**6-inch FPV drone frame, sold as a kit**

**Who and why**
- Pilots who build their own long-range camera quadcopters. They add motors, boards, cameras and battery.
- They want no propellers in the picture, and want to change a broken arm without stripping the aircraft.

**Targets**
- 600 frames a year.
- Bare frame within 280 × 250 × 60 mm and 200 g.
- Four 6-inch propellers, at least 5 mm apart.
- Flight camera: no propeller within a view 110° wide. Tilts 0 to 40° upward by hand.
- Action camera on top, tilting 0 to 45°.
- A broken arm is changed with hand tools, cameras and boards left in place.

**Loads**
- 18 N upward at each motor, which may lift by 2 mm at most.
- Battery 0.65 kg and action camera 0.15 kg, at 60 m/s².
- 40 N pushing the battery connector home.
- 50 N rearward knock at the action camera's pivot.

**Must fit**
- Motors: four M3 on a 16 mm circle, base up to 28 mm.
- Flight boards: M3 on 30.5 and 20 mm squares. Video transmitter: M2 on 25.5 and 20 mm squares.
- Flight cameras 19 or 20 mm wide, with one M2 screw a side or two 7 mm apart.
- Two-finger action camera mount, M5 pivot.
- XT60 panel plug, 60 A peak, screws 20.5 mm apart.
- Video antenna stem, 3 to 3.5 mm.

**Environment**
- Outdoors: grass, grit, hard landings, constant vibration.

**Maker**
- A small shop that machines light sheet and plate parts.
- It stocks no carbon-fibre laminate and cannot print rubber-like plastics.

**Design reasoning**

**Getting the propellers out of the picture**

The camera decides the layout. I put the origin under the board stack, with the nose toward −y, and assume a lens that reaches 14 mm ahead of its tilt axis. With the axis at y = −62, the lens sits at y = −76.

A square X with its rotors 160 mm apart would put the front motors at (±80, −80). The edge of a 152.4 mm propeller then starts 15° off the nose, which spoils any wide picture. So I spread the front pair and pull it back to (±105, −38), with the rear pair at (±100, 122). The propeller edge now appears 67° off the nose with the camera level, and 65° with it tilted 40° up. Front and rear rotors are 160.1 mm apart, which leaves 7.7 mm between propellers.

The price is balance. The rotors' middle lies at y = 42, well behind the boards.

**Four loose arms, one tight middle**

A one-piece arm plate would be light and simple, but one broken arm would scrap it and strip the whole aircraft. I use four separate arms, clamped between a bottom and a middle plate by three M3 screws each, all driven from below.

The rear arm is the hard case, with 136 mm from its stack screw to its motor. As a beam from the clamp's edge, 113.7 mm long and about 12 mm wide, a solid 6 mm phenolic arm (7 GPa) lifts 18 × 113.7³ / (3 × 7,000 × 216) = 5.8 mm. It would need to be 8.6 mm thick just to reach the 2 mm limit, and would then be no lighter than slotted aluminium. In 7075-T6, 6 mm thick with 5.4 mm slots down the middle, the same sum gives 18 × 113.7³ / (3 × 71,000 × 119) = 1.0 mm, but four such arms weigh 91 g and would take the frame to about 234 g. So the arms are carbon-fibre laminate of the same section, fibres lengthwise. At 50 GPa the motor lifts 18 × 113.7³ / (3 × 50,000 × 119) = 1.5 mm, and the four arms weigh 51 g. Stress at the first slot is 18 × 107 / (8.2 × 6² / 6) = 39 MPa, far below what the laminate bears. Stiffness sets the section, so the slots are a fair trade for mass.

The shop stocks no such laminate, so the arms are bought in ready cut, which costs more. Both faces are alike, so one front arm and one rear arm serve both sides when turned over.

Clearance holes let an arm shift a little. A cross-shaped key drops between the four roots with 0.05 mm of play a face and takes up that freedom. It is 5 mm thick against the arms' 6, so the plates squeeze only the arms.

The plates carry modest loads, so they are 2.5 mm phenolic, routed with lightening windows. Eight press nuts in the middle plate take the root and stack screws. The four stack screws are M3 × 30 and stand 19 mm above the plate to carry the boards.

**The deck and the plug**

Four 24 mm standoffs hold the top plate. The battery presses down with 0.65 × 60 = 39 N. Even as a point load midway between standoffs 54 mm apart, that is 39 × 54 / 4 = 527 N·mm on a section 18.6 mm wide net, or 27 MPa. Phenolic laminate bends at about 100 MPa before it breaks. A textured silicone pad stops the pack from sliding, and the buyer's strap goes round the plate's 30 mm waist.

The XT60 faces up through the tail. Its ears sit under the top plate, on two short standoffs. The plug's screws tie the top plate to these, so both plates share a push or a pull on the plug. The plug sits 47 mm behind the rear standoffs. If each plate takes half of the 40 N and neither stiffens the other, the middle plate sees about 36 MPa. The top plate sees about 70 MPa over the rear standoffs, where the countersunk holes and a window weaken it.

**Holding two cameras**

Two milled 7075 plates, 5 mm thick, form the nose cage. That thickness lets M3 screws tap into their edges with 1 mm of metal on each side. Laminate would split there. The plates reach y = −77.4, just ahead of the lens.

Bolting the flight camera straight to the cage would pass vibration into the picture. Instead each cage plate holds a silicone damper, and a 2 mm side plate screwed to the camera turns inside it. Two lugs meet the ends of their recess at 0 and 40°. A 10 g camera with its weight 10 mm off the axis needs only 0.01 × 60 × 0.01 = 0.006 N·m to hold it. I expect the two dampers' grip to be several times that, still to be tested.

The action camera sits on a TPU mount with three prongs. An M5 × 20 screw draws them together against a flange nut sunk in one prong. The mount's screws run through the top plate into the cage, whose metal carries a knock down to the bottom plate. These four screws, and the cage's front two, which also hold the bumper, bear on TPU. They are therefore only snug and rely on thread locker.

**Soft parts without a printer**

Feet, nose bumper, tail guard, camera mount and antenna mount are injection moulded in TPU, with draft. The collars on the standoffs are cut from extruded tube. Dampers and battery pad are compression moulded silicone.

Each foot is a boot over the arm's pointed tip, which is stepped 1.3 mm thinner on both faces. The boot therefore lies 0.2 mm under the motor's seat, and a 28 mm base sits flat on the arm. The two outer motor screws also clamp the foot's sole. They need 1.3 mm more length than the inner two, and since they bear on TPU they are only snug and rely on thread locker. The inner two hold the motor hard.

The skids lift the bottom plate by 4.5 mm. The lowest thing under it is the bumper's screw heads, 1.25 mm off the ground.

Motor wires run through polycarbonate tubes taped along the arms, sawn from one extruded profile. Battery leads run forward from the plug over the middle plate.

**Putting it together**

Press the nuts into the middle plate and key. Lay the arms on the bottom plate, drop in the key, add the middle plate and drive the root and stack screws, then the key's screw. Next come standoffs and collars, the cage with its dampers and side plates, the bumper, the tail standoffs, guard, antenna mount and plug. The top plate follows, then the action camera mount, pad, wire covers and feet.

To change an arm, the pilot frees its wires, takes out its three screws from below, slackens the others and slides it out sideways. The stack screw also carries the boards, so the nut above them must be held with a spanner while it comes out. Boards on the 20 mm square have a screw through the arm's root window, and that screw must come out too.

**Against the brief**

- Size: 249 × 221 × 58 mm, within 280 × 250 × 60. Met.
- Mass: about 193 g by estimate, of which the arms are 32.6 cm³ × 1.55 = 51 g. Only 7 g under the limit, so not shown until a frame is weighed; if it is over, the wire covers must be shortened.
- Propeller gap: 7.7 mm, of 5 asked. Met.
- View: clear over at least 129° in plan at both ends of tilt, of 110° asked. Met.
- Motor lift: about 1.5 mm at the rear and 0.6 mm at the front. The arms alone keep within 2 mm. The whole isn't shown: give in the clamped root, for which the arms leave 0.5 mm at the rear, must be worked out and tested, and the rear arms widened if it takes more.
- Battery and plug loads: 27 MPa and about 70 MPa, against roughly 100. The battery's is met by sum. The plug's thin margin leaves out the peak at the countersunk holes, which must be worked out, or the window between them closed.
- 50 N knock and action camera load: the metal is ample, as a cage plate's front bar, taken as 3 × 4 mm and alone under 25 N, sees 25 × 15 / (3 × 4² / 6) = 47 MPa of about 500. Without any help from the deck the bottom plate would see 50 × 44.8 / (27.4 × 2.5² / 6) = 78 MPa of roughly 100, before the peak at its window, so the deck's share must be worked out. How far the TPU gives, in the mount and under the cage's front screws, is to be tested.
- Flight camera tilt: met on paper for a 19 × 19 mm body up to 19 mm long, whose half-diagonal of 13.4 mm clears the deck, 14.5 mm above the axis. Met on paper too for a 20 × 21 mm body reaching 14 mm behind its screw and 9 mm ahead of it. At 40° its heel hangs 17.5 × sin 77° = 17.1 mm below the axis, so the axis stands 18 mm above the floor; at 15 mm the heel would meet the floor a little past 20°. Its upper front edge rises 9 × sin 40° + 10.5 × cos 40° = 13.8 mm, which also clears the deck. The heel has only 0.9 mm to spare, so both sizes are to be tested with real cameras.
- Action camera tilt: the fingers have room to turn; the camera's body is to be tested.
- Motor, board, transmitter and plug patterns: met, drilled to the brief's sizes, with 28.5 mm motor seats, side plate holes for either flight camera, 3.2 mm gaps for the action camera's fingers and a plug rated 60 A peak.
- Antenna: the clip's 2.8 mm bore grips stems of 3 to 3.5 mm. Hold under vibration is to be tested.
- Arm change with cameras and boards in place: met on paper; reaching the boards' nut with a spanner is to be tested.
- 600 a year: not shown until the shop's hours are worked out, and six TPU moulds are a lot of tooling for that number. Not costed, which must come before any is ordered.
- Grass, grit, hard landings and vibration: not shown. Drops must prove that the bumper's screw heads stay clear, or the skids must grow; shaking, that the screws on TPU hold.

Four more weak spots. The deck has about 100 mm between camera mount and plug; many packs of 0.65 kg are longer and would cover the plug, which must be turned to face aft. A pack centred on its pad, at y = 18, puts (122 − 18) / 160 = 65% of its weight on the front motors; the pad must then move back too. The wire covers' tape holds mainly on narrow strips beside the arms' slots, and needs a peel test or added cable ties. And the feet may show slight sink marks over their skids.

design.py (build123d, millimetres) builds the pieces and their assembly, and ends with product, the parts list, where each made piece names the folder of its shop programs. Its other words: bodies: what moves as one, the first standing still; joins: how the copies of a body hold; joints: a tree, each at 0 in the pose drawn; holds_by: the pair that keeps a setting, or hand, or load; stops: copies that meet at the end of a range; cables: drawn only; order: each copy with the way it comes from, and how far; show: about six seconds of the product at work; comes_out: pulls right out; carries: the load of its use; yearly: how many are made in a year; spec: the ratings, loads, sizes and flows of such a product; tools: tool points with their payload. Part 1 of 2:

FILE: design.py
"""Six-inch deadcat FPV quadcopter frame, as sold: without motors, boards, cameras or battery."""

import math

from build123d import *

# The origin lies under the middle of the board stack; the nose points to -y.
# An outline is a list of corners (x, y) or (x, y, corner radius).

# ---- Materials
LAMINATE = "phenolic laminate"
ARM_STOCK = "carbon fibre laminate"  # bought in ready cut, fibres lengthwise
SOFT = "TPU"

# ---- Thicknesses and levels
PLATE_T, ARM_T, KEY_T, CAGE_T, SIDE_PLATE_T = 2.5, 6, 5, 5, 2
EDGE_BREAK, SOFT_CHAMFER, DRAFT = 0.35, 0.4, 1
SOFT_GRIP = 0.1  # a side, by which TPU is smaller than what it grips
SKID_H = 7
STANDOFF_L, STANDOFF_D = 24, 6
BOTTOM_Z = SKID_H - PLATE_T
ARM_Z = SKID_H
MIDDLE_Z = ARM_Z + ARM_T
DECK_Z = MIDDLE_Z + PLATE_T
TOP_Z = DECK_Z + STANDOFF_L
ROOF_Z = TOP_Z + PLATE_T

# ---- Holes and standard patterns
M3, M25, M3_CORE, M25_CORE = 3, 2.5, 2.5, 2.05
M2_CLEAR, M25_CLEAR, M3_CLEAR = 2.2, 2.7, 3.2  # ISO 273, fine
M3_MOULDED, M5_MOULDED = 3.2, 5.3
STACK, MINI_STACK = 30.5, 20  # flight controller stacks, M3
VTX_PATTERNS, VTX_Y = (25.5, 20), 51.5  # video transmitters, M2
MOTOR_PCD, MOTOR_CENTRE_D = 16, 6.2  # 2207 and 2306 motors: "16 x 16", four M3 on a 16 circle
MOTOR_SEAT_D = 28.5  # kept free for a motor base of up to 28
NUT_D, NUT_H, NUT_SHANK_D, NUT_SHANK_L = 5.7, 1, 4.25, 2  # M3 press nut; its knurl, 4.5 over the teeth, is drawn plain at mid-depth
NUT_HOLE = 4.2
SUNK_HEAD_D = 6  # DIN 7991 M3
BUTTON_HEADS = {2.5: (4.7, 1.4, 1.5), 3: (5.7, 1.65, 2), 5: (9.5, 2.75, 3)}  # ISO 7380: head, height, key
POST_X = 13
POST_YS = (-24.5, 29.5)
POSTS = [(side * POST_X, y) for y in POST_YS for side in (1, -1)]

# ---- Arms: each lies along its own x, from its stack screw to its motor
FRONT_SPAN, REAR_SPAN, MOTOR_BASE, FRONT_MOTOR_Y = 210, 200, 160, -38
ROOT = {"front": (STACK / 2, -STACK / 2), "rear": (STACK / 2, STACK / 2)}
MOTOR = {"front": (FRONT_SPAN / 2, FRONT_MOTOR_Y), "rear": (REAR_SPAN / 2, FRONT_MOTOR_Y + MOTOR_BASE)}
ARM_L = {end: math.dist(ROOT[end], MOTOR[end]) for end in ROOT}
SWEEP = {end: math.degrees(math.atan2(MOTOR[end][1] - ROOT[end][1], MOTOR[end][0] - ROOT[end][0])) for end in ROOT}
OUTWARD = {"front": -1, "rear": 1}  # the side of the arm that its point is on
ROOT_SCREW_AT = {"front": 11, "rear": 17}
LOBE_L = {"front": 16.9, "rear": 22.6}
LOBE_TIP_HALF, LOBE_HALF, LOBE_CORNER = 4.5, 7.8, 3
SHANK_START = {"front": (19.5, 5.6), "rear": (30, 6.7)}
NECK = (-16, 4.2)  # from the motor axis
SWELL = {"front": [(29, 0, 20), (49, 1.3, 6), (56, 0, 6)], "rear": [(52, 0, 20), (78, 1.8, 6), (86, 0, 6)]}  # on the shank: along, height, radius
SWELL_RUN_OUT, SWELL_LAND = 4, 0.1
WAIST_X, WAIST_Y = 22.3, {"front": -5.3, "rear": 6.5}
ROOT_EAR = {"front": [(20.5, -26.8, 3), (17, -29, 2), (10, -29, 2)], "rear": [(18.7, 33.5, 2), (10, 33.5, 2)]}  # round the standoffs' screws
ROOT_HEEL_Y = 19
KEY_W, KEY_SPAN, KEY_LENGTH, KEY_PLAY = 6, 38, 32, 0.05
KEY_CORNER_R, ROOT_CORNER_R = 2, 3
ARM_SLOTS = {"front": (22, 4), "rear": (27, 6)}  # under the wire cover: start, number
ARM_SLOT_W, ARM_RIB, ARM_SLOTS_END = 5.4, 1.6, -17.5  # the end is measured from the motor axis
ROOT_WINDOW = {"front": [(4.8, -4.8), (20, -4.8), (27.5, -12), (20.5, -13.6), (16.5, -10.8), (11, -12.5), (10.8, -20), (7.8, -22.6), (4.8, -18.4)],  # between the clamp plates
               "rear": [(4.8, 4.8), (19.8, 4.8), (25, 15.5), (21.5, 17.8), (17.5, 10.8), (11, 12), (11.2, 17.5), (17.5, 22.5), (15, 25.8), (8, 25.5), (4.8, 18.6)]}
ROOT_WINDOW_R = 2.1

# ---- Motor pad, from the motor axis, with the point toward -y
PAD_LOBE = [(-5.7, 11, 1.5), (-1.8, 7.7, 2.5)]
TIP_ANGLE = 14  # the flanks that the foot slides on
TIP_SLOPE = math.tan(math.radians(TIP_ANGLE))
TIP_SHORT, TIP_LONG = (7, 9.5), (5, -9.6)
TIP_SHORT_FLANK, TIP_LONG_FLANK = 6.5, 13.9  # the long flank lies inside the foot
TIP_POINT = (TIP_LONG[0] + TIP_LONG_FLANK, TIP_LONG[1] + TIP_LONG_FLANK * TIP_SLOPE)
TIP = [(TIP_SHORT[0] - TIP_SHORT_FLANK, TIP_SHORT[1] - TIP_SHORT_FLANK * TIP_SLOPE, 3), (*TIP_SHORT, 1.5), (*TIP_POINT, 1.2), (*TIP_LONG, 1.5), (1.5, -7.7, 2.5)]
TIP_WINDOW = [(5.4, 0), (14.4, -5), (9.7, 2.8)]
WINDOW_R = 1.1
TIP_STEP_X, TIP_STEP = 10.2, 1.3  # the point is thinner on both faces, so that the foot's skin lies below the motor's seat

# ---- Feet, in the motor pad's coordinates
FOOT_SKIN, FOOT_CHAMFER = 1.3, 0.8
FOOT_GRIP, FOOT_SEAT_DROP = 0.2, 0.2  # squeeze on the arm's flanks and underside; how far the foot lies under the motor's seat
FOOT_HOOK = (4, -9.05)  # a barb behind the long flank's corner
FOOT_FACE = [(7.3, 12.6), (21.8, -6.5)]  # the flat outer face
FOOT_FACE_SLOPE = (FOOT_FACE[1][0] - FOOT_FACE[0][0]) / (FOOT_FACE[0][1] - FOOT_FACE[1][1])
FOOT = [(1.6, 11.4), *FOOT_FACE, (17, -11.7, 3), (12, -10.3, 3), (4.2, -12.4), (2.6, -7.5), (2.6, 7.5)]
FOOT_MOUTH_X = TIP_STEP_X + 0.1
FOOT_FACE_AT = {y: (FOOT_FACE[0][0] + (FOOT_FACE[0][1] - y) * FOOT_FACE_SLOPE, y) for y in (6, 3)}
SKID = {ARM_Z - FOOT_SKIN: [FOOT_FACE_AT[6], FOOT_FACE[1], FOOT[3], (*FOOT[4][:2], 1.2), (8.5, -3, 1.2)],  # sections by height, from the boot down
        3.4: [FOOT_FACE_AT[3], FOOT_FACE[1], (*FOOT[3][:2], 2.5), (12.8, -10.5, 1.2), (11, -4, 1.2)],
        0: [(14.8, -3.2), (18.4, -8), (16.3, -11.4, 1.5), (13.6, -10.6, 1), (13.2, -5, 1.2)]}
SKID_CORE, SKID_CORE_END = [(-11.8, 2, 0.8), (-9, 2, 0.8), (-6.8, ARM_Z - FOOT_SKIN), (-11.8, ARM_Z - FOOT_SKIN)], 15  # hollows the skid, along the foot's way on

# ---- Plates: right halves, from the nose to the tail
NOSE = [(7, -72.2, 1.5), (10, -75, 1), (15.9, -75, 1), (17.3, -69.5, 4), (17.3, -64.3, 1.5), (15.5, -62, 1.5)]
BOTTOM_SIDE = [(15.5, -59.2, 1.5), (16.8, -57.5, 1.5), (16.8, -51.5, 1.5), (15.5, -49.8, 1.5), (15.5, -44, 1.5), (16.8, -42, 1.5), (16.8, -29.1, 2)]
BOTTOM_TAIL = [(6, 27, 2)]
FLOOR_SLOT = [(1.9, -51), (1.9, -62.4), (7.4, -67.3), (9.2, -65.3), (5, -60.7), (5, -51)]
FLOOR_TRIANGLE = [(0, -64.6), (-4.4, -69.6), (4.4, -69.6)]
FLOOR_HEXAGON = [(2.8, -42.5), (2.8, -36.5), (0, -33.5), (-2.8, -36.5), (-2.8, -42.5), (0, -45.5)]
MIDDLE_NOSE = [(7, -26, 2)]
TAIL_HALF, TAIL_END_Y = 15.3, 81.5
MIDDLE_TAIL = [(16.7, 33.5, 1.1), (16.7, 42, 3), (TAIL_HALF, 46, 3), (TAIL_HALF, 79, 1.5), (13, TAIL_END_Y, 1.5)]
MIDDLE_WINDOWS = [(0, 10, 14), (34, 10, 12), (VTX_Y, 13, 20), (70.5, 8, 11)]  # y, width, length
MOUNT_Y, MOUNT_SCREW_PITCH = -51, 35
MOUNT_EAR = [(4, 14.2, 1.5), (11, 21.5, 1.5), (15, 21.6, 1.2), (16.8, 17.8, 2), (16.7, 13, 2), (13.6, 8.6, 2)]  # a quarter, from the mount's middle
TOP_SIDE = [(13.6, -42.5, 2), (16.8, -38, 2), (17, -25, 8), (16.5, -19.8, 2), (15, -17.5, 2), (15, 22, 2), (16.6, 24.3, 2), (17, 29.5, 8), (16.6, 34.7, 2), (15, 37, 2),
            (15, 69.2, 4), (17.7, 77, 3), (17.7, 81.5, 1.5), (9.7, 85.2, 3), (5, 82.8, 3)]
TOP_SLOT = [(2.6, -8.5), (8.3, -3.2), (8.3, 8.7), (2.6, 3)]
TOP_SLOT_YS, TOP_TAIL_SLOT_Y = (-8, 12.5), 47
TOP_HEXAGON = (11, 18)  # width, length
TOP_MOUNT_WINDOW = (11, 16)  # under the action camera mount

# ---- Camera cage: (y, height over the floor)
CAGE_X, CAGE_H = POST_X - CAGE_T / 2, TOP_Z - ARM_Z
CAGE_RAIL = 7
CAGE_CHIN, CAGE_KNEE, CAGE_BROW = (-77.4, 3.5), (-77.4, 14.5), (-74, 28.3)
CAGE_TOE_Y, CAGE_TOP_YS = -75, (-73.3, -29.7)
CAGE_BACK = [(-37.5, CAGE_H - CAGE_RAIL, 2.5), (-43, 14, 2.5), (-48, 11, 2.5), (-50.5, 0, 0.6)]
CAGE_TRUSS = [(-49.5, 15), (-45.2, 17), (-40, 27.5), (-50.5, 27.5)]
CAGE_TRUSS_R = 1.7
CAGE_FOOT_YS = (MOUNT_Y - MOUNT_SCREW_PITCH / 2, -55.5)
CAGE_BEVEL, CAGE_RAIL_BEVEL_YS = 1, (-63, -40)
CAGE_RELIEF, CAGE_RELIEF_DEPTH = [(-81, 2.8), (-73.8, 2.8, 1.7), (-73.8, 12.5, 1.7), (-81, 21)], 2
CAMERA_Y, CAMERA_UP = -62, 18  # the tilt axis, in the middle of the window
CAMERA_W, CAMERA_SQUEEZE = 19, 0.15  # micro FPV cameras; one of 20 pushes the side plates and the dampers' crowns 0.5 further into the windows
CAMERA_SCREW_PITCH, CAMERA_TILT = 7, 40  # one M2 a side on the axis, or two, one above the other when the camera looks ahead
DAMPER_HALF = [(8.7, -7.5), (10.3, -2.7), (8.5, 7.5)]  # the cage's window, from the tilt axis
CAGE_SILL = CAMERA_UP + DAMPER_HALF[0][1]
DAMPER_R, DAMPER_RIM, DAMPER_RIM_T, DAMPER_CROWN = 2.1, 1.2, 0.5, 0.4
DAMPER_GRIP = 0.2  # squeeze a side, in the window and on the side plate's hub
DAMPER_FLANGE_T = CAGE_X - CAMERA_W / 2 + CAMERA_SQUEEZE
DAMPER_T, DAMPER_HEAD_ROOM = 4.9, (8.8, 11)  # the opening takes the heads of the camera's screws at every tilt
CAGE_REBATE, CAGE_REBATE_DEPTH = [(10.6, -6.1), (11.3, -2.7), (9.8, 5.9)], 0.9  # takes the damper's two barbs, fore and aft
DAMPER_BARB_PLAY = 0.2
SIDE_PLATE_HUB_D, SIDE_PLATE_SPAN, SIDE_PLATE_W, SIDE_PLATE_CHAMFER = 12, 16.8, 3.4, 0.5
SIDE_PLATE_INSET = (CAMERA_W + SIDE_PLATE_T) / 2 - CAGE_X  # of its middle, from the cage plate's inner face

# ---- Action camera mount: GoPro fingers, 3 thick, on an M5 screw
MOUNT_BASE_T, MOUNT_AXIS_UP = 2, 9.8
PRONG_R, PRONG_ROOT_HALF, PRONG_MIDDLE_T, PRONG_GAP, PRONGS_W = 6.5, 7.6, 3, 3.2, 20
PRONG_EDGE_R, FINGER_ROOM_R, FINGER_WINDOW = 0.8, 8.3, 8.4
PLINTH_H = 3
PLINTH_FOOT = [(5, 11.5), (8.3, 14.2), (13, 11.5), (10.8, 7)]  # quarters
PLINTH_TOP = [(4.6, 8.8), (8, 9.4), (10.2, 8.2), (10.1, 6)]
PRONG_DRAFT, PRONG_CORE = 0.5, (2.4, 13, 2.6)  # the pocket under each outer prong: width, length, depth
PRONG_CORE_PITCH = (PRONGS_W + PRONG_MIDDLE_T) / 2 + PRONG_GAP
CLAMP_HEAD_SEAT_D, CLAMP_HEAD_SINK = 10, 1.2
CLAMP_NUT_AF, CLAMP_NUT_H, CLAMP_FLANGE_D, CLAMP_FLANGE_T = 8, 5, 11.8, 1.4  # DIN 6923 M5, its hexagon sunk in the prong
CLAMP_FLANGE_X, CLAMP_FLANGE_SEAT_D = PRONGS_W / 2 - 0.2, 12
CLAMP_Z, CLAMP_TURNS = ROOF_Z + MOUNT_AXIS_UP, 7

# ---- Bumper, collars and tail
GUARD_FLOOR = 1.6
BUMPER = [(6.3, -74, 1.5), (9.3, -77, 1.5), (15.5, -77, 2), (20.3, -73.5, 2), (21.2, -66, 3), (18.8, -60, 1), (17.2, -60, 0.5)]
BUMPER_BACK = [(15, -63.5, 1), (8, -64.2, 2), (2.5, -62, 2)]
BUMPER_RISE = 0.3
COLLAR_D, COLLAR_L = 9.6, 8
PLUG_Y, PLUG_SCREW_PITCH = 76.8, 20.5  # Amass XT60E-M
PLUG_W, PLUG_D, PLUG_H, PLUG_WALL, PLUG_CORNER, PLUG_PROUD = 15.6, 8, 12.5, 0.8, 2.6, 0.5
PLUG_EAR_T, PLUG_EAR_D, PLUG_SOCKET_DEPTH = 3.5, 6.5, 7.5
PIN_PITCH, PIN_D, PIN_BELOW_RIM, CUP_L = 7.2, 3.9, 0.8, 4
PLUG_PLAY, DOG_BONE_D = 0.2, 2.2
TAIL_POSTS = [(side * PLUG_SCREW_PITCH / 2, PLUG_Y) for side in (1, -1)]
TAIL_STANDOFF_L, TAIL_STANDOFF_D = STANDOFF_L - PLUG_EAR_T, 4.5
THREAD_DEPTH, STANDOFF_CHAMFER = 7.5, 0.25
SLEEVE_OUTER_X, SLEEVE_H = 15.3, 20.2
SLEEVE_RELIEF_X, SLEEVE_RELIEF_H = 14.5, 1.2  # over the tail guard's barbs
BRIDGE_YS = (4.4, 7)  # from the plug's middle
SLEEVES = [(6.2, BRIDGE_YS[0], 1), (6.2, -4.4, 2), (SLEEVE_OUTER_X, -4.4, 4), (SLEEVE_OUTER_X, 2.4, 4), (9.5, BRIDGE_YS[1], 4)]
SLEEVE_GAP, SLEEVE_LOW_H = 18, 9.8  # room for the plug's body
ANTENNA_W, ANTENNA_R = 6.4, 2
ANTENNA_BORE, ANTENNA_SLIT, ANTENNA_MOUTH = 2.8, 2, 3  # a clip for stems of 3 to 3.5, which are pressed in from above
ANTENNA_RAKE, ANTENNA_ROOT, ANTENNA_L = 45, (4.7, 2.9), 17
TAIL_GUARD_START_Y, TAIL_GUARD_LIP = 66, 1.4
TAIL_GUARD_BARB, TAIL_GUARD_BARB_H, TAIL_GUARD_BARB_LAND = 0.7, 1.1, 0.3
TAIL_GUARD_FRONT = [(5, 77, 1.5), (7, 71, 1.5), (14.5, TAIL_GUARD_START_Y)]

# ---- Wire covers and battery pad
COVER_W, COVER_H, COVER_WALL, COVER_SHOULDER_R, COVER_FOOT_R = 9.2, 3.8, 0.8, 1.7, 0.9
COVER_RIBS, COVER_RIB_PITCH, COVER_RIB_W, COVER_RIB_H = 4, 1.45, 1.3, 0.15
COVER_L = {"front": 58, "rear": 96}
COVER_GAP = 2.4
COVER_START = {end: LOBE_L[end] + COVER_GAP for end in ROOT}
GRIP_T, GRIP_HALF, GRIP_FRONT_Y, GRIP_REAR_YS = 1, 10.7, -22.3, (54.3, 62.3)
GRIP_NOTCH_X, GRIP_NOTCH_HALF, GRIP_NOTCH_RAMP = 9.3, 4.8, 2
GRIP_PITCH, GRIP_DIAMOND, GRIP_DEPTH, GRIP_BORDER = (2.4, 2.8), (2, 2.3), 0.2, 0.2

UP = (Align.CENTER, Align.CENTER, Align.MIN)
DOWN = (Align.CENTER, Align.CENTER, Align.MAX)


# ---------------------------------------------------------------- outlines
def rounded(corners, radius=0):
    """A polygon with its corners rounded, each to its own radius or else to the one given."""
    points, bends = [Vector(c[:2]) for c in corners], []
    for corner, before, at, after in zip(corners, points[-1:] + points, points, points[1:] + points[:1]):
        r = corner[2] if len(corner) > 2 else radius
        back, on = (before - at).normalized(), (after - at).normalized()
        half = math.acos(back.dot(on)) / 2
        bends.append((at + back * (r / math.tan(half)), at + (back + on).normalized() * (r / math.sin(half) - r), at + on * (r / math.tan(half))))
    edges = []
    for bend, following in zip(bends, bends[1:] + bends[:1]):
        edges += [Edge.make_three_point_arc(*bend)] if bend[0] != bend[2] else []
        edges.append(Edge.make_line(bend[2], following[0]))
    face = Face(Wire(edges))
    return face if face.normal_at().Z > 0 else -face


def flipped(corners, x=1, y=1):
    return [(c[0] * x, c[1] * y, *c[2:]) for c in corners]


def shifted(corners, x=0, y=0):
    return [(c[0] + x, c[1] + y, *c[2:]) for c in corners]


def turned(corners, angle):
    cos, sin = math.cos(math.radians(angle)), math.sin(math.radians(angle))
    return [(c[0] * cos - c[1] * sin, c[0] * sin + c[1] * cos, *c[2:]) for c in corners]


def both_sides(half):
    return half + flipped(half, x=-1)[::-1]


def four_quarters(quarter):
    return both_sides(flipped(quarter, y=-1) + quarter[::-1])


def hexagon(y, width, length):
    """A lightening window, pointed fore and aft."""
    x, flank = width / 2, length / 2 - width * 0.45
    return shifted([(0, -length / 2), (x, -flank), (x, flank), (0, length / 2), (-x, flank), (-x, -flank)], y=y)


def arm_to_frame(end, corners):
    return shifted(turned(corners, SWEEP[end]), *ROOT[end])


def frame_to_arm(end, corners):
    return turned(shifted(corners, -ROOT[end][0], -ROOT[end][1]), -SWEEP[end])


def lobe(end):
    """The part of a clamp plate that covers an arm's root."""
    tip, back = LOBE_L[end], LOBE_L[end] - LOBE_CORNER
    return arm_to_frame(end, [(back, -LOBE_HALF, 1.5), (tip, -LOBE_TIP_HALF, 1.5), (tip, LOBE_TIP_HALF, 1.5), (back, LOBE_HALF, 1.5)])


def shank_half(end, along):
    (x0, y0), (x1, y1) = SHANK_START[end], (ARM_L[end] + NECK[0], NECK[1])
    return y0 + (y1 - y0) * (along - x0) / (x1 - x0)


CLAMP_SIDE = lobe("front") + [(WAIST_X, WAIST_Y[end], 2) for end in ROOT] + lobe("rear")
ROOT_SCREWS = [(side * x, y) for end in ROOT for x, y in arm_to_frame(end, [(ROOT_SCREW_AT[end], 0)]) for side in (1, -1)]
STACK_SCREWS = [(side * x, y) for x, y in ROOT.values() for side in (1, -1)]
MOUNT_SCREWS = [(side * POST_X, MOUNT_Y + way * MOUNT_SCREW_PITCH / 2) for way in (-1, 1) for side in (1, -1)]
CAGE_SCREWS = [(side * POST_X, y) for y in CAGE_FOOT_YS for side in (1, -1)]
BOTTOM_OUTLINE = both_sides(NOSE + BOTTOM_SIDE + ROOT_EAR["front"][:1] + CLAMP_SIDE + ROOT_EAR["rear"] + BOTTOM_TAIL)
MIDDLE_OUTLINE = both_sides(MIDDLE_NOSE + ROOT_EAR["front"][::-1] + CLAMP_SIDE + ROOT_EAR["rear"][:1] + MIDDLE_TAIL)
TOP_OUTLINE = both_sides(shifted(flipped(MOUNT_EAR, y=-1), y=MOUNT_Y) + TOP_SIDE)


# ---------------------------------------------------------------- arms and plates
def arm_outline(end):
    length, out, seat = ARM_L[end], OUTWARD[end], KEY_W / 2 + KEY_PLAY
    swell = [(x, shank_half(end, x) + high, r) for x, high, r in SWELL[end]]
    side = [(LOBE_L[end] - LOBE_CORNER, LOBE_HALF, 3), (*SHANK_START[end], 8), *swell, *shifted([(*NECK, 8), *PAD_LOBE], x=length)]
    root = [*ROOT_EAR[end], (seat, out * ROOT_HEEL_Y, 3), (seat, out * seat, ROOT_CORNER_R), (WAIST_X - 1, out * seat, 1), (WAIST_X, WAIST_Y[end], 1.6)]
    return frame_to_arm(end, root) + flipped(side + shifted(TIP, x=length) + flipped(side, y=-1)[::-1], y=-out)


def swell_bevel_line(end):
    """Where the bevel of the arm's swelling meets the arm's face."""
    return [(x, shank_half(end, x) - EDGE_BREAK + SWELL_LAND) for x in (SWELL[end][0][0] - SWELL_RUN_OUT, SWELL[end][-1][0] + SWELL_RUN_OUT)]


def make_arm(end):
    """Both faces are alike: turned over, it is the arm of the other side."""
    length, out = ARM_L[end], OUTWARD[end]
    (slots_start, slots), slots_end = ARM_SLOTS[end], length + ARM_SLOTS_END
    slot_pitch = (slots_end - slots_start + ARM_RIB) / slots
    with BuildPart() as arm:
        with BuildSketch():
            add(rounded(arm_outline(end)))
        extrude(amount=ARM_T / 2, both=True)
        chamfer(arm.edges().group_by(Axis.Z)[0] + arm.edges().group_by(Axis.Z)[-1], EDGE_BREAK)
        start, stop = (Vector(x, y, ARM_T / 2) for x, y in swell_bevel_line(end))
        with BuildSketch(Plane(start, x_dir=Vector(0, 0, 1).cross(stop - start), z_dir=stop - start)):
            Polygon((-1, 1), (ARM_T / 2 - 0.5, 0.5 - ARM_T / 2), (ARM_T / 2 - 0.5, 1), align=None)
        bevel = extrude(amount=(stop - start).length, mode=Mode.SUBTRACT)
        other = mirror(bevel, Plane.XZ, mode=Mode.SUBTRACT)
        mirror([bevel, other], Plane.XY, mode=Mode.SUBTRACT)
        with Locations(*[(length + TIP_STEP_X, 0, way * ARM_T / 2) for way in (1, -1)]):
            Box(TIP_LONG_FLANK, MOTOR_SEAT_D, 2 * TIP_STEP, align=(Align.MIN, Align.CENTER, Align.CENTER), mode=Mode.SUBTRACT)
        with BuildSketch():
            add(rounded(flipped(shifted(TIP_WINDOW, x=length), y=-out), WINDOW_R))
            add(rounded(frame_to_arm(end, ROOT_WINDOW[end]), ROOT_WINDOW_R))  # the small stack's screw passes through it
            with Locations(((slots_start + slots_end) / 2, 0)), GridLocations(slot_pitch, 0, slots, 1):
                RectangleRounded(slot_pitch - ARM_RIB, ARM_SLOT_W, ROOT_WINDOW_R)
            with Locations((length, 0)):
                Circle(MOTOR_CENTRE_D / 2)
                with PolarLocations(MOTOR_PCD / 2, 4, start_angle=45):
                    Circle(M3_CLEAR / 2)
            with Locations((0, 0), (ROOT_SCREW_AT[end], 0), *frame_to_arm(end, [(POST_X, POST_YS[out > 0])])):
                Circle(M3_CLEAR / 2)
        extrude(amount=ARM_T, both=True, mode=Mode.SUBTRACT)
    return arm.part


def make_front_arm():
    return make_arm("front")


def make_rear_arm():
    return make_arm("rear")


def make_bottom_plate():
    with BuildPart() as plate:
        with BuildSketch():
            add(rounded(BOTTOM_OUTLINE))
        extrude(amount=PLATE_T)
        chamfer(plate.edges().group_by(Axis.Z)[0], EDGE_BREAK)
        with BuildSketch():
            for window in (FLOOR_SLOT, flipped(FLOOR_SLOT, x=-1), FLOOR_TRIANGLE, FLOOR_HEXAGON):
                add(rounded(window, WINDOW_R))
            with Locations((0, 0), *ROOT_SCREWS, *STACK_SCREWS, *POSTS, *CAGE_SCREWS):
                Circle(M3_CLEAR / 2)
            with GridLocations(MINI_STACK, MINI_STACK, 2, 2):
                Circle(M3_CLEAR / 2)
        extrude(amount=PLATE_T, mode=Mode.SUBTRACT)
    return plate.part


def make_middle_plate():
    with BuildPart() as plate:
        with BuildSketch():
            add(rounded(MIDDLE_OUTLINE))
        extrude(amount=PLATE_T)
        chamfer(plate.edges().group_by(Axis.Z)[-1], EDGE_BREAK)
        with BuildSketch():
            for window in MIDDLE_WINDOWS:
                add(rounded(hexagon(*window), WINDOW_R))
            with Locations(*ROOT_SCREWS, *STACK_SCREWS):
                Circle(NUT_HOLE / 2)
            with Locations(*POSTS):
                Circle(M3_CLEAR / 2)
            with GridLocations(MINI_STACK, MINI_STACK, 2, 2):
                Circle(M3_CLEAR / 2)
            with Locations(*TAIL_POSTS):
                Circle(M25_CLEAR / 2)
            for pitch in VTX_PATTERNS:
                with Locations((0, VTX_Y)), GridLocations(pitch, pitch, 2, 2):
                    Circle(M2_CLEAR / 2)
        extrude(amount=PLATE_T, mode=Mode.SUBTRACT)
    return plate.part


PLUG_OPENING = (PLUG_W + 2 * PLUG_PLAY, PLUG_D + 2 * PLUG_PLAY)
DOG_BONES = [(x * (PLUG_OPENING[0] - DOG_BONE_D * 0.7) / 2, PLUG_Y + y * (PLUG_OPENING[1] - DOG_BONE_D * 0.7) / 2) for x in (1, -1) for y in (1, -1)]


def make_top_plate():
    slots = [shifted(TOP_SLOT, y=y) for y in TOP_SLOT_YS] + [shifted(flipped(TOP_SLOT, y=-1), y=TOP_TAIL_SLOT_Y)]
    with BuildPart() as plate:
        with BuildSketch():
            add(rounded(TOP_OUTLINE))
        extrude(amount=PLATE_T)
        chamfer(plate.edges().group_by(Axis.Z)[-1], EDGE_BREAK)
        with BuildSketch():
            for window in (*slots, *(flipped(slot, x=-1) for slot in slots), hexagon(POST_YS[1], *TOP_HEXAGON), hexagon(MOUNT_Y, *TOP_MOUNT_WINDOW)):
                add(rounded(window, WINDOW_R))
            with Locations((0, PLUG_Y)):  # the plug fits either way round
                Rectangle(*PLUG_OPENING)
            with Locations(*DOG_BONES):
                Circle(DOG_BONE_D / 2)
            with Locations(*TAIL_POSTS):
                Circle(M25_CLEAR / 2)
            with Locations(*MOUNT_SCREWS):
                Circle(M3_CLEAR / 2)
        extrude(amount=PLATE_T, mode=Mode.SUBTRACT)
        with Locations(*[(x, y, PLATE_T) for x, y in POSTS]):
            CounterSinkHole(M3_CLEAR / 2, SUNK_HEAD_D / 2, counter_sink_angle=90)
    return plate.part


def make_key():
    """A cross that drops in between the four arms' roots, which clock it"""
    with BuildPart() as key:
        with BuildSketch():
            add(rounded(four_quarters([(KEY_W / 2, KEY_LENGTH / 2, 1.5), (KEY_W / 2, KEY_W / 2, KEY_CORNER_R), (KEY_SPAN / 2, KEY_W / 2, 1.5)])))
        extrude(amount=KEY_T)
        chamfer(key.edges().group_by(Axis.Z)[0], EDGE_BREAK)
        Hole(NUT_HOLE / 2)
    return key.part


def make_side_plate():
    """Screwed hard to the flight camera's side, it turns with it in the damper; its two lugs are the stops"""
    with BuildPart() as plate:
        with BuildSketch() as disc:
            Circle(SIDE_PLATE_HUB_D / 2)
            SlotOverall(SIDE_PLATE_SPAN, SIDE_PLATE_W, rotation=CAMERA_TILT / 2)
            fillet([v for v in disc.vertices() if abs(math.hypot(v.X, v.Y) - SIDE_PLATE_HUB_D / 2) < 0.01 and abs(v.Y) > 0.01], WINDOW_R)
        extrude(amount=SIDE_PLATE_T / 2, both=True)
        chamfer(plate.edges().group_by(Axis.Z)[0] + plate.edges().group_by(Axis.Z)[-1], SIDE_PLATE_CHAMFER)
        with GridLocations(0, CAMERA_SCREW_PITCH / 2, 1, 3):
            Hole(M2_CLEAR / 2)
    return plate.part


# ---------------------------------------------------------------- camera cage and standoffs
CAGE_OUTLINE = [(CAGE_TOE_Y, 0, 0.6), (*CAGE_CHIN, 2), (*CAGE_KNEE, 4), (*CAGE_BROW, 4), (CAGE_TOP_YS[0], CAGE_H, 0.6),
                (CAGE_TOP_YS[1], CAGE_H, 0.6), (CAGE_TOP_YS[1], CAGE_H - CAGE_RAIL, 1), *CAGE_BACK]
CAGE_WINDOW = shifted(both_sides(DAMPER_HALF), CAMERA_Y, CAMERA_UP)
CAGE_REBATE_OUTLINE = shifted(both_sides(CAGE_REBATE), CAMERA_Y, CAMERA_UP)
CAGE_OUTER_BEVELS = [(CAGE_CHIN, CAGE_KNEE), (CAGE_KNEE, CAGE_BROW), [(y, CAGE_H) for y in CAGE_RAIL_BEVEL_YS]]
CAGE_INNER_BEVELS = [(CAGE_KNEE, CAGE_BROW)]
BEVEL_OVERHANG = 0.4  # the point of the bevel's vee runs this far outside the edge


def bevel_line(a, b):
    """The bottom line of the vee that bevels the cage's edge from a to b."""
    out = Vector(a[1] - b[1], b[0] - a[0]).normalized() * BEVEL_OVERHANG
    return shifted([a, b], out.X, out.Y)


def make_cage_plate(side=1):
    """The inner face lies at x = 0, the floor at z = 0."""
    vee = CAGE_BEVEL + BEVEL_OVERHANG
    with BuildPart() as plate:
        with BuildSketch(Plane.YZ):
            add(rounded(CAGE_OUTLINE))
            add(rounded(CAGE_WINDOW, DAMPER_R), mode=Mode.SUBTRACT)
            add(rounded(CAGE_TRUSS, CAGE_TRUSS_R), mode=Mode.SUBTRACT)
        extrude(amount=CAGE_T)
        for x, way, edges in ((CAGE_T, -1, CAGE_OUTER_BEVELS), (0, 1, CAGE_INNER_BEVELS)):
            for edge in edges:
                a, b = (Vector(*p) for p in bevel_line(*edge))
                for depth in (0, vee - BEVEL_OVERHANG / 2):
                    with BuildSketch(Plane.YZ.offset(x + way * depth)):
                        SlotCenterPoint((a + b) / 2, b, 2 * (vee - depth))
                loft(ruled=True, mode=Mode.SUBTRACT)
        with BuildSketch(Plane.YZ):
            add(rounded(CAGE_RELIEF))
        extrude(amount=CAGE_RELIEF_DEPTH, mode=Mode.SUBTRACT)
        with BuildSketch(Plane.YZ.offset(CAGE_T)):
            add(rounded(CAGE_REBATE_OUTLINE, DAMPER_R))
        extrude(amount=-CAGE_REBATE_DEPTH, mode=Mode.SUBTRACT)
        with Locations(*[(CAGE_T / 2, y, CAGE_H) for _, y in MOUNT_SCREWS[::2]]):  # M3, through the rail
            Cylinder(M3 / 2, CAGE_RAIL + 1, align=DOWN, mode=Mode.SUBTRACT)
        with Locations(*[(CAGE_T / 2, y, 0) for y in CAGE_FOOT_YS]):  # M3, through the sill
            Cylinder(M3 / 2, CAGE_SILL + 1, align=UP, mode=Mode.SUBTRACT)
        if side < 0:
            mirror(about=Plane.YZ, mode=Mode.REPLACE)
    return plate.part


def make_right_cage_plate():
    return make_cage_plate(1)


def make_left_cage_plate():
    return make_cage_plate(-1)


def make_damper():
    """The tilt axis is z; the flange lies under z = 0, against the cage plate's inner face. One shape serves both sides."""
    def outline(half, grow):
        return Face(rounded(both_sides(half), DAMPER_R).outer_wire().offset_2d(grow))

    barb_z, seat_z = CAGE_T - CAGE_REBATE_DEPTH, SIDE_PLATE_INSET + SIDE_PLATE_T / 2
    grip, lip = SIDE_PLATE_HUB_D / 2 - DAMPER_GRIP, SIDE_PLATE_HUB_D / 2 - DAMPER_GRIP - SIDE_PLATE_CHAMFER
    with BuildPart() as damper:
        for grow, z in ((-DAMPER_CROWN, -DAMPER_FLANGE_T), (DAMPER_RIM, -DAMPER_RIM_T)):  # the crown leads the camera in
            with BuildSketch(Plane.XY.offset(z)):
                add(outline(DAMPER_HALF, grow))
        loft(ruled=True)
        for grow, start, stop in ((DAMPER_RIM, -DAMPER_RIM_T, 0), (DAMPER_GRIP, 0, DAMPER_T)):
            with BuildSketch(Plane.XY.offset(start)):
                add(outline(DAMPER_HALF, grow))
            extrude(amount=stop - start)
        chamfer(damper.edges().group_by(Axis.Z)[-1], EDGE_BREAK)
        with BuildSketch(Plane.XY.offset(barb_z)):
            add(outline(CAGE_REBATE, -DAMPER_BARB_PLAY))
        extrude(amount=DAMPER_T - barb_z, taper=30)
        with BuildSketch(Plane.XZ):  # grips the side plate's hub, with a lip over its chamfer
            face_z = seat_z - SIDE_PLATE_T
            Polygon((0, -DAMPER_FLANGE_T), (lip, -DAMPER_FLANGE_T), (lip, face_z), (grip, face_z + SIDE_PLATE_CHAMFER), (grip, seat_z), (0, seat_z), align=None)
        revolve(axis=Axis.Z, mode=Mode.SUBTRACT)
        with BuildSketch(Plane.XY.offset(seat_z)):  # the room that the lugs sweep; its flanks are the tilt stops
            for middle in (0, 180):
                with BuildLine(mode=Mode.PRIVATE):
                    arc = CenterArc((0, 0), (SIDE_PLATE_SPAN - SIDE_PLATE_W) / 2, middle - CAMERA_TILT / 2, CAMERA_TILT)
                SlotArc(arc, SIDE_PLATE_W)
        extrude(amount=-seat_z - DAMPER_FLANGE_T, mode=Mode.SUBTRACT)
        with BuildSketch(Plane.XY.offset(seat_z)):
            Circle(DAMPER_HEAD_ROOM[1] / 2)
            Rectangle(DAMPER_HEAD_ROOM[0], SIDE_PLATE_SPAN, mode=Mode.INTERSECT)
        extrude(amount=DAMPER_T, mode=Mode.SUBTRACT)
    return damper.part


def make_spacer(d, length, thread, core):
    with BuildPart() as spacer:
        Cylinder(d / 2, length, align=UP)
        chamfer(spacer.edges().filter_by(GeomType.CIRCLE), STANDOFF_CHAMFER)
        Hole(core / 2)
        with Locations((0, 0, 0), (0, 0, length - THREAD_DEPTH)):
            Cylinder(thread / 2, THREAD_DEPTH, align=UP, mode=Mode.SUBTRACT)
    return spacer.part


def make_standoff():
    return make_spacer(STANDOFF_D, STANDOFF_L, M3, M3_CORE)


def make_tail_standoff():
    return make_spacer(TAIL_STANDOFF_D, TAIL_STANDOFF_L, M25, M25_CORE)


# ---------------------------------------------------------------- feet, guards and mounts
def make_foot(hand=1):
    """A boot that stretches over the arm's tip. The motor axis is z, the ground z = 0, and it comes off along +x."""
    def level(z):
        return Plane.XY.rotated((0, 0, -TIP_ANGLE)).offset(z)

    sole, seat, top = ARM_Z - FOOT_SKIN, MIDDLE_Z - FOOT_SEAT_DROP, MIDDLE_Z + FOOT_SKIN
    lean = (top - FOOT_CHAMFER - sole) * math.tan(math.radians(DRAFT))
    pocket = [(0, TIP_SHORT[1] - TIP_SHORT[0] * TIP_SLOPE), TIP_SHORT, (*TIP_POINT, 1), (*TIP_LONG, 1.5), FOOT_HOOK, (0, FOOT_HOOK[1] - FOOT_HOOK[0] * TIP_SLOPE)]
    with BuildPart() as foot:
        for z, inward in ((sole, 0), (top - FOOT_CHAMFER, lean), (top, lean + FOOT_CHAMFER)):
            with BuildSketch(level(z)):
                add(rounded(FOOT))
                offset(amount=-inward, kind=Kind.INTERSECTION)
        loft(ruled=True)
        for z, corners in SKID.items():
            with BuildSketch(level(z)):
                add(rounded(corners))
        loft(ruled=True)
        with Locations((0, 0, seat)):  # only the cap outside the motor's seat stands above the arm
            Cone(MOTOR_SEAT_D / 2, MOTOR_SEAT_D / 2 + ARM_T, ARM_T, align=UP, mode=Mode.SUBTRACT)
        with BuildSketch(level(ARM_Z + TIP_STEP + SOFT_GRIP)):  # the pocket for the point
            add(rounded(pocket))
            offset(amount=-FOOT_GRIP, kind=Kind.INTERSECTION)
        extrude(amount=ARM_T - 2 * (TIP_STEP + SOFT_GRIP), mode=Mode.SUBTRACT)
        with BuildSketch(level(ARM_Z + FOOT_GRIP)):  # its mouth, open above
            add(rounded(pocket))
            offset(amount=-FOOT_GRIP, kind=Kind.INTERSECTION)
            Rectangle(2 * FOOT_MOUTH_X, MOTOR_SEAT_D, mode=Mode.INTERSECT)
        extrude(amount=ARM_T, mode=Mode.SUBTRACT)
        with BuildSketch(level(sole)):  # the motor's two outer screws pass through the sole and clamp it to the arm; its shaft's bore stays open
            Circle(MOTOR_CENTRE_D / 2)
            with PolarLocations(MOTOR_PCD / 2, 2, start_angle=-45, angular_range=180):
                Circle(M3_MOULDED / 2)
        extrude(amount=FOOT_SKIN + FOOT_GRIP, mode=Mode.SUBTRACT)
        with BuildSketch(Plane.YZ.offset(SKID_CORE_END)):
            add(rounded(SKID_CORE))
        extrude(amount=-SKID_CORE_END, mode=Mode.SUBTRACT)
        if hand < 0:
            mirror(about=Plane.XZ, mode=Mode.REPLACE)
    return foot.part


def make_right_hand_foot():
    return make_foot(1)


def make_left_hand_foot():
    return make_foot(-1)


def make_nose_bumper():
    """A tray that fits snugly under the nose; the bottom plate lies on z = 0."""
    with BuildPart() as bumper:
        for height in (PLATE_T + BUMPER_RISE, -GUARD_FLOOR):
            extrude(rounded(both_sides(BUMPER + BUMPER_BACK)), amount=height, taper=DRAFT)
        chamfer(bumper.edges().group_by(Axis.Z)[0] + bumper.edges().group_by(Axis.Z)[-1], SOFT_CHAMFER)
        with BuildSketch():
            add(rounded(BOTTOM_OUTLINE))
        extrude(amount=2 * PLATE_T, mode=Mode.SUBTRACT)
        with BuildSketch():
            add(rounded(FLOOR_TRIANGLE, WINDOW_R))
            with Locations(*CAGE_SCREWS[:2]):
                Circle(M3_MOULDED / 2)
        extrude(amount=-GUARD_FLOOR, mode=Mode.SUBTRACT)
    return bumper.part


MOUNT_AXIS = Plane.YZ.shift_origin((0, 0, MOUNT_AXIS_UP))


def prong_flank(x, way):
    """A drafted flank, bottom and top, that crosses the clamp's axis at x and leans that way as it rises."""
    lean = way * MOUNT_AXIS_UP * math.tan(math.radians(PRONG_DRAFT))
    return [(x - lean, 0), (x + lean, 2 * MOUNT_AXIS_UP)]


def clamp_room(side):
    """One half of the clamp's bore, with the seat of its head (side -1) or of its nut."""
    with BuildPart(mode=Mode.PRIVATE) as room:
        with BuildSketch(MOUNT_AXIS):
            Circle(M5_MOULDED / 2)
        extrude(amount=side * PRONGS_W / 2)
        seat_x, seat_d = (CLAMP_FLANGE_X, CLAMP_FLANGE_SEAT_D) if side > 0 else (CLAMP_HEAD_SINK - PRONGS_W / 2, CLAMP_HEAD_SEAT_D)
        with BuildSketch(MOUNT_AXIS.offset(seat_x)):
            Circle(seat_d / 2)
        extrude(amount=side * 2 * PRONGS_W)
        if side > 0:
            with BuildSketch(MOUNT_AXIS.offset(seat_x)):
                RegularPolygon(CLAMP_NUT_AF / 2 - SOFT_GRIP, 6, major_radius=False, rotation=30)
            extrude(amount=CLAMP_FLANGE_T - CLAMP_NUT_H)
    return room.part


def make_camera_mount():
    drop = MOUNT_AXIS_UP - MOUNT_BASE_T - PLINTH_H / 2
    lean = math.acos(PRONG_R / math.hypot(PRONG_ROOT_HALF, drop)) - math.atan2(drop, PRONG_ROOT_HALF)
    shoulders = both_sides([(PRONG_R * math.cos(lean), PRONG_R * math.sin(lean))])
    with BuildPart() as prongs:
        with BuildSketch(MOUNT_AXIS):
            with BuildLine():
                Polyline(shoulders[1], (-PRONG_ROOT_HALF, -drop), (PRONG_ROOT_HALF, -drop), shoulders[0])
                ThreePointArc(shoulders[0], (0, PRONG_R), shoulders[1])
            make_face()
        extrude(amount=PRONGS_W, both=True)
        with BuildSketch(Plane.XZ):
            add(rounded(both_sides(prong_flank(PRONGS_W / 2, -1))))
        extrude(amount=PRONGS_W, both=True, mode=Mode.INTERSECT)
        rims = [edge for edge in prongs.edges() if abs(edge.center().X) > PRONGS_W / 4]
        fillet([edge for edge in rims if edge.center().Z > MOUNT_BASE_T + PLINTH_H], PRONG_EDGE_R)
    with BuildPart() as gap:
        with BuildSketch(MOUNT_AXIS):
            Circle(FINGER_ROOM_R)
            Rectangle(FINGER_WINDOW, 2 * MOUNT_AXIS_UP + 2)
        extrude(amount=PRONGS_W)
        with BuildSketch(Plane.XZ):
            add(rounded(prong_flank(PRONG_MIDDLE_T / 2, -1) + prong_flank(PRONG_MIDDLE_T / 2 + PRONG_GAP, 1)[::-1]))
        extrude(amount=PRONGS_W, both=True, mode=Mode.INTERSECT)
        mirror(about=Plane.YZ)
    with BuildPart() as mount:
        with BuildSketch():
            add(rounded(four_quarters(MOUNT_EAR)))
        extrude(amount=MOUNT_BASE_T)
        chamfer(mount.edges().group_by(Axis.Z)[-1], SOFT_CHAMFER)
        for z, quarter in ((MOUNT_BASE_T, PLINTH_FOOT), (MOUNT_BASE_T + PLINTH_H, PLINTH_TOP)):
            with BuildSketch(Plane.XY.offset(z)):
                add(rounded(four_quarters(quarter)))
        loft(ruled=True)
        add(prongs.part)
        add([gap.part, clamp_room(1), clamp_room(-1)], mode=Mode.SUBTRACT)
        with BuildSketch():
            with GridLocations(PRONG_CORE_PITCH, 0, 2, 1):
                SlotOverall(PRONG_CORE[1], PRONG_CORE[0], rotation=90)
        extrude(amount=PRONG_CORE[2], taper=DRAFT, mode=Mode.SUBTRACT)
        with Locations(*shifted(MOUNT_SCREWS, y=-MOUNT_Y)):
            Hole(M3_MOULDED / 2)
    return mount.part


def make_collar():
    with BuildPart() as collar:
        Cylinder(COLLAR_D / 2, COLLAR_L, align=UP)
        Hole(STANDOFF_D / 2 - SOFT_GRIP)
    return collar.part


ANTENNA_AXIS = Plane((0, *ANTENNA_ROOT), x_dir=(-1, 0, 0), z_dir=(0, math.cos(math.radians(ANTENNA_RAKE)), math.sin(math.radians(ANTENNA_RAKE))))


def antenna_channel():
    """The clip's bore, and the slit with its lead-in."""
    with BuildPart(mode=Mode.PRIVATE) as channel:
        with BuildSketch(ANTENNA_AXIS):
            Circle(ANTENNA_BORE / 2)
            add(rounded(both_sides([(ANTENNA_SLIT / 2, 0), (ANTENNA_SLIT / 2, ANTENNA_R), (ANTENNA_MOUTH / 2, ANTENNA_W / 2), (ANTENNA_MOUTH / 2, ANTENNA_L)])))
        extrude(amount=ANTENNA_L, both=True)
    return channel.part


def make_antenna_mount():
    """Grips the tail standoffs, round the plug, and clips the video antenna's stem."""
    with BuildPart() as clip:
        with BuildSketch(ANTENNA_AXIS):
            RectangleRounded(ANTENNA_W, ANTENNA_W, ANTENNA_R)
        extrude(amount=ANTENNA_L)
        split(bisect_by=Plane.XZ.offset(-sum(BRIDGE_YS) / 2), keep=Keep.BOTTOM)
    with BuildPart() as mount:
        with BuildSketch():
            add(rounded(both_sides(SLEEVES)))
        extrude(amount=SLEEVE_H, taper=DRAFT)
        with Locations(*shifted(TAIL_POSTS, y=-PLUG_Y)):
            Hole(TAIL_STANDOFF_D / 2 - SOFT_GRIP)
        with BuildSketch(Plane.XY.offset(SLEEVE_LOW_H)):
            Rectangle(SLEEVE_GAP, SLEEVE_GAP)
        extrude(amount=SLEEVE_H, taper=-DRAFT, mode=Mode.SUBTRACT)
        with GridLocations(2 * SLEEVE_OUTER_X, 0, 2, 1):
            Box(2 * (SLEEVE_OUTER_X - SLEEVE_RELIEF_X), SLEEVE_GAP, SLEEVE_RELIEF_H, align=UP, mode=Mode.SUBTRACT)
        add(clip.part)
        add(antenna_channel(), mode=Mode.SUBTRACT)
    return mount.part


def make_tail_guard():
    """A tray that clips under the tail; the middle plate lies on z = 0. The tail screws bear on the plate, and their heads locate the tray."""
    outside, top, tip = TAIL_HALF + TAIL_GUARD_LIP, PLATE_T + TAIL_GUARD_BARB_H, TAIL_HALF - TAIL_GUARD_BARB
    foot = outside - (top + GUARD_FLOOR) * math.tan(math.radians(DRAFT))
    section = [(foot, -GUARD_FLOOR, 0.6), (outside, top), (tip + TAIL_GUARD_BARB_H - TAIL_GUARD_BARB_LAND, top), (tip, PLATE_T + TAIL_GUARD_BARB_LAND), (tip, PLATE_T),
               (TAIL_HALF - EDGE_BREAK, PLATE_T), (TAIL_HALF, PLATE_T - EDGE_BREAK), (TAIL_HALF, 0)]
    with BuildPart() as guard:
        with BuildSketch(Plane.XZ.offset(-TAIL_END_Y)):
            add(rounded(both_sides(section)))
        extrude(amount=TAIL_END_Y - TAIL_GUARD_START_Y)
        with BuildSketch():
            add(rounded(both_sides([*TAIL_GUARD_FRONT, (TAIL_GUARD_FRONT[-1][0], TAIL_GUARD_START_Y - 2)])))
        extrude(amount=-GUARD_FLOOR, mode=Mode.SUBTRACT)
        with Locations(*TAIL_POSTS):
            Hole(BUTTON_HEADS[M25][0] / 2 + SOFT_GRIP)
    return guard.part

# ---------------------------------------------------------------- covers and pad
def cover_section():
    """A flat tunnel for three motor wires, ribbed on top."""
    with BuildSketch(mode=Mode.PRIVATE) as profile:
        add(rounded(both_sides([(COVER_W / 2, 0, COVER_FOOT_R), (COVER_W / 2, COVER_H, COVER_SHOULDER_R)])))
        with Locations((0, COVER_H)), GridLocations(COVER_RIB_PITCH, 0, COVER_RIBS, 1):
            Polygon((-COVER_RIB_W / 2, 0), (COVER_RIB_W / 2, 0), (0, COVER_RIB_H), align=None)
        inside = COVER_W / 2 - COVER_WALL
        add(rounded(both_sides([(inside, COVER_WALL, 0.4), (inside, COVER_H - COVER_WALL, COVER_SHOULDER_R - COVER_WALL)])), mode=Mode.SUBTRACT)
    return profile.sketch


def make_cover(end):
    with BuildPart() as cover:
        with BuildSketch(Plane.YZ):
            add(cover_section())
        extrude(amount=COVER_L[end])
    return cover.part


def make_front_wire_cover():
    return make_cover("front")


def make_rear_wire_cover():
    return make_cover("rear")


def make_battery_pad():
    y, ramp = POST_YS[1], GRIP_NOTCH_HALF + GRIP_NOTCH_RAMP
    side = [(GRIP_HALF, GRIP_FRONT_Y, 4), (GRIP_HALF, y - ramp, 1.5), (GRIP_NOTCH_X, y - GRIP_NOTCH_HALF, 1.5), (GRIP_NOTCH_X, y + GRIP_NOTCH_HALF, 1.5), (GRIP_HALF, y + ramp, 1.5)]
    outline = rounded(side + [(GRIP_HALF, GRIP_REAR_YS[0], 4), (-GRIP_HALF, GRIP_REAR_YS[1], 4)] + flipped(side, x=-1)[::-1])
    wide, long = GRIP_DIAMOND
    diamond, border = [(wide / 2, 0, 0), (0, long / 2, 0), (-wide / 2, 0, 0), (0, -long / 2, 0)], outline.outer_wire()
    grid = [(i * GRIP_PITCH[0] / 2, GRIP_FRONT_Y + j * GRIP_PITCH[1] / 2) for i in range(-8, 9) for j in range(1, 61) if (i + j) % 2]
    facets = [diamond, *([b, a, (0, 0, -GRIP_DEPTH)] for a, b in zip(diamond, diamond[1:] + diamond[:1]))]
    dimple = Solid(Shell([Face(Wire.make_polygon(facet)) for facet in facets]))
    with BuildPart() as pad:
        extrude(outline, amount=GRIP_T)
        with Locations(*[(*at, GRIP_T) for at in grid if outline.is_inside(at) and border.distance_to(at) > long / 2 + GRIP_BORDER]):
            add(dimple, mode=Mode.SUBTRACT, clean=False)
    return pad.part


# ---------------------------------------------------------------- bought parts
def make_button_screw(d, length):
    head, high, key = BUTTON_HEADS[d]
    with BuildPart() as screw:
        with BuildSketch(Plane.XZ):
            with BuildLine():
                Polyline((key * 0.62, high), (0, high), (0, -length), (d * 0.38, -length), (d / 2, d * 0.12 - length), (d / 2, 0), (head / 2, 0), (head / 2, high * 0.15))
                RadiusArc((head / 2, high * 0.15), (key * 0.62, high), -head * 0.55)
            make_face()
        revolve(axis=Axis.Z)
        with BuildSketch(Plane.XY.offset(high)):
            RegularPolygon(key / 2, 6, major_radius=False)
        extrude(amount=-high * 0.65, mode=Mode.SUBTRACT)
    return screw.part


def make_countersunk_screw(length=8):
    with BuildPart() as screw:
        with BuildSketch(Plane.XZ):
            Polygon((0, 0), (0, -length), (1.2, -length), (1.5, 0.3 - length), (1.5, 1.5 - SUNK_HEAD_D / 2), (SUNK_HEAD_D / 2, 0), align=None)
        revolve(axis=Axis.Z)
        with BuildSketch():
            RegularPolygon(1, 6, major_radius=False)
        extrude(amount=-1.2, mode=Mode.SUBTRACT)
    return screw.part


def make_press_nut():
    with BuildPart() as nut:
        Cylinder(NUT_D / 2, NUT_H, align=UP)
        chamfer(nut.edges().group_by(Axis.Z)[-1], 0.2)
        Cylinder(NUT_SHANK_D / 2, NUT_SHANK_L, align=DOWN)
        chamfer(nut.edges().group_by(Axis.Z)[0], 0.2)
        Hole(M3 / 2)
    return nut.part


def make_clamp_nut():
    """The flange stands on z = 0, the hexagon hangs below it."""
    with BuildPart() as nut:
        Cylinder(CLAMP_NUT_AF * 0.58, CLAMP_NUT_H - CLAMP_FLANGE_T, align=DOWN)
        chamfer(nut.edges().group_by(Axis.Z)[0], 0.6)
        with BuildSketch():
            RegularPolygon(CLAMP_NUT_AF / 2, 6, major_radius=False)
        extrude(amount=-CLAMP_NUT_H, mode=Mode.INTERSECT)
        Cylinder(CLAMP_FLANGE_D / 2, CLAMP_FLANGE_T, align=UP)
        chamfer(nut.edges().group_by(Axis.Z)[-1], 0.3)
        Hole(5 / 2)
    return nut.part


def make_plug_housing():
    """XT60E-M. Its ears bear on z = 0, under the top plate, and the screws pass through them into the tail standoffs"""
    x, y, rim = PLUG_W / 2, PLUG_D / 2, PLATE_T + PLUG_PROUD
    shroud = rounded([(x, -y), (x, y), (PLUG_CORNER - x, y), (-x, y - PLUG_CORNER), (-x, PLUG_CORNER - y), (PLUG_CORNER - x, -y)], 1)
    with BuildPart() as housing:
        with BuildSketch(Plane.XY.offset(rim)):
            add(shroud)
        extrude(amount=-PLUG_H)
        with BuildSketch():
            SlotCenterToCenter(PLUG_SCREW_PITCH, PLUG_EAR_D)
        extrude(amount=-PLUG_EAR_T)
        with BuildSketch(Plane.XY.offset(rim)):
            add(shroud)
            offset(amount=-PLUG_WALL)
        extrude(amount=-PLUG_SOCKET_DEPTH, mode=Mode.SUBTRACT)
        with GridLocations(PLUG_SCREW_PITCH, 0, 2, 1):
            Hole(M25_CLEAR / 2)
        with GridLocations(PIN_PITCH, 0, 2, 1):
            Hole(PIN_D / 2)
    return housing.part


def make_plug_contact():
    tip, base = PLATE_T + PLUG_PROUD - PIN_BELOW_RIM, PLATE_T + PLUG_PROUD - PLUG_H - CUP_L
    with BuildPart() as pin:
        with Locations((0, 0, base)):
            Cylinder(PIN_D / 2, tip - base, align=UP)
        fillet(pin.edges().group_by(Axis.Z)[-1], 0.8)
        with Locations((0, 0, tip)):
            Cylinder(PIN_D / 4, 5, align=DOWN, mode=Mode.SUBTRACT)
            for angle in (45, 135):
                Box(2 * PIN_D, 0.4, 5, rotation=(0, 0, angle), align=DOWN, mode=Mode.SUBTRACT)
        with Locations((0, 0, base)):  # the solder cup, open toward the nose
            Cylinder(PIN_D / 2 - 0.4, CUP_L - 0.5, align=UP, mode=Mode.SUBTRACT)
            Box(PIN_D, PIN_D, CUP_L - 1, align=(Align.CENTER, Align.MAX, Align.MIN), mode=Mode.SUBTRACT)
    return pin.part


# ---------------------------------------------------------------- places
def on_arm(end, side, along, z):
    """A place on an arm's axis, with x pointing to the motor."""
    (x, y), = arm_to_frame(end, [(along, 0)])
    return Location((side * x, y, z), (0, 0, SWEEP[end] if side > 0 else 180 - SWEEP[end]))


def arm_place(end, side):
    return on_arm(end, side, 0, ARM_Z + ARM_T / 2) * Rot(0 if side > 0 else 180, 0, 0)


def foot_place(end, side):
    return on_arm(end, side, ARM_L[end], 0) * Rot(0, 0, -side * OUTWARD[end] * TIP_ANGLE)


def foot_way(end, side):
    """The way that a foot comes off."""
    return [round(v, 4) for v in Plane(foot_place(end, side)).x_dir]


def camera_place(side):
    return Plane((side * CAGE_X, CAMERA_Y, ARM_Z + CAMERA_UP), x_dir=(0, side, 0), z_dir=(side, 0, 0)).location


def from_below(places, z):
    return [Location((x, y, z), (180, 0, 0)) for x, y in places]


def copies(name, count):
    return [f"{name}-{k + 1}" for k in range(count)]


if __name__ == "__main__":
    front_arm, rear_arm, side_plate, damper = make_front_arm(), make_rear_arm(), make_side_plate(), make_damper()
    right_foot, left_foot, front_cover, rear_cover = make_right_hand_foot(), make_left_hand_foot(), make_front_wire_cover(), make_rear_wire_cover()
    standoff, tail_standoff, collar, press_nut, contact = make_standoff(), make_tail_standoff(), make_collar(), make_press_nut(), make_plug_contact()
    m3 = {length: make_button_screw(3, length) for length in (8, 10, 12, 16, 30)}
    tail_screw, plug_screw, countersunk = make_button_screw(2.5, 8), make_button_screw(2.5, 10), make_countersunk_screw()
    assembly = Compound(children=[
        Location((0, 0, BOTTOM_Z)) * make_bottom_plate(),  # Bottom plate-1
        Location((0, 0, ARM_Z)) * make_key(),  # Key-1
        *[arm_place("front", side) * front_arm for side in (1, -1)],  # Front arm
        *[arm_place("rear", side) * rear_arm for side in (1, -1)],  # Rear arm
        Location((0, 0, MIDDLE_Z)) * make_middle_plate(),  # Middle plate-1
        Location((0, 0, TOP_Z)) * make_top_plate(),  # Top plate-1
        *[Location((x, y, DECK_Z)) * standoff for x, y in POSTS],  # Standoff
        *[Location((x, y, TOP_Z - COLLAR_L)) * collar for x, y in POSTS],  # Collar
        *[Location((x, y, DECK_Z)) * tail_standoff for x, y in TAIL_POSTS],  # Tail standoff
        Location((CAGE_X, 0, ARM_Z)) * make_right_cage_plate(),  # Right cage plate-1
        Location((-CAGE_X, 0, ARM_Z)) * make_left_cage_plate(),  # Left cage plate-1
        camera_place(1) * damper,  # Right damper-1
        camera_place(-1) * damper,  # Left damper-1
        *[Location((side * (CAGE_X + SIDE_PLATE_INSET) - CAGE_X, 0, 0)) * camera_place(1) * side_plate for side in (1, -1)],  # Side plate
        Location((0, 0, BOTTOM_Z)) * make_nose_bumper(),  # Nose bumper-1
        Location((0, MOUNT_Y, ROOF_Z)) * make_camera_mount(),  # Action camera mount-1
        Location((0, PLUG_Y, DECK_Z)) * make_antenna_mount(),  # Antenna mount-1
        Location((0, 0, MIDDLE_Z)) * make_tail_guard(),  # Tail guard-1
        *[foot_place(end, side) * right_foot for end, side in (("front", 1), ("rear", -1))],  # Right-hand foot
        *[foot_place(end, side) * left_foot for end, side in (("front", -1), ("rear", 1))],  # Left-hand foot
        *[on_arm("front", side, COVER_START["front"], MIDDLE_Z) * front_cover for side in (1, -1)],  # Front wire cover
        *[on_arm("rear", side, COVER_START["rear"], MIDDLE_Z) * rear_cover for side in (1, -1)],  # Rear wire cover
        Location((0, 0, ROOF_Z)) * make_battery_pad(),  # Battery pad-1
        Location((0, PLUG_Y, TOP_Z)) * make_plug_housing(),  # XT60 housing-1
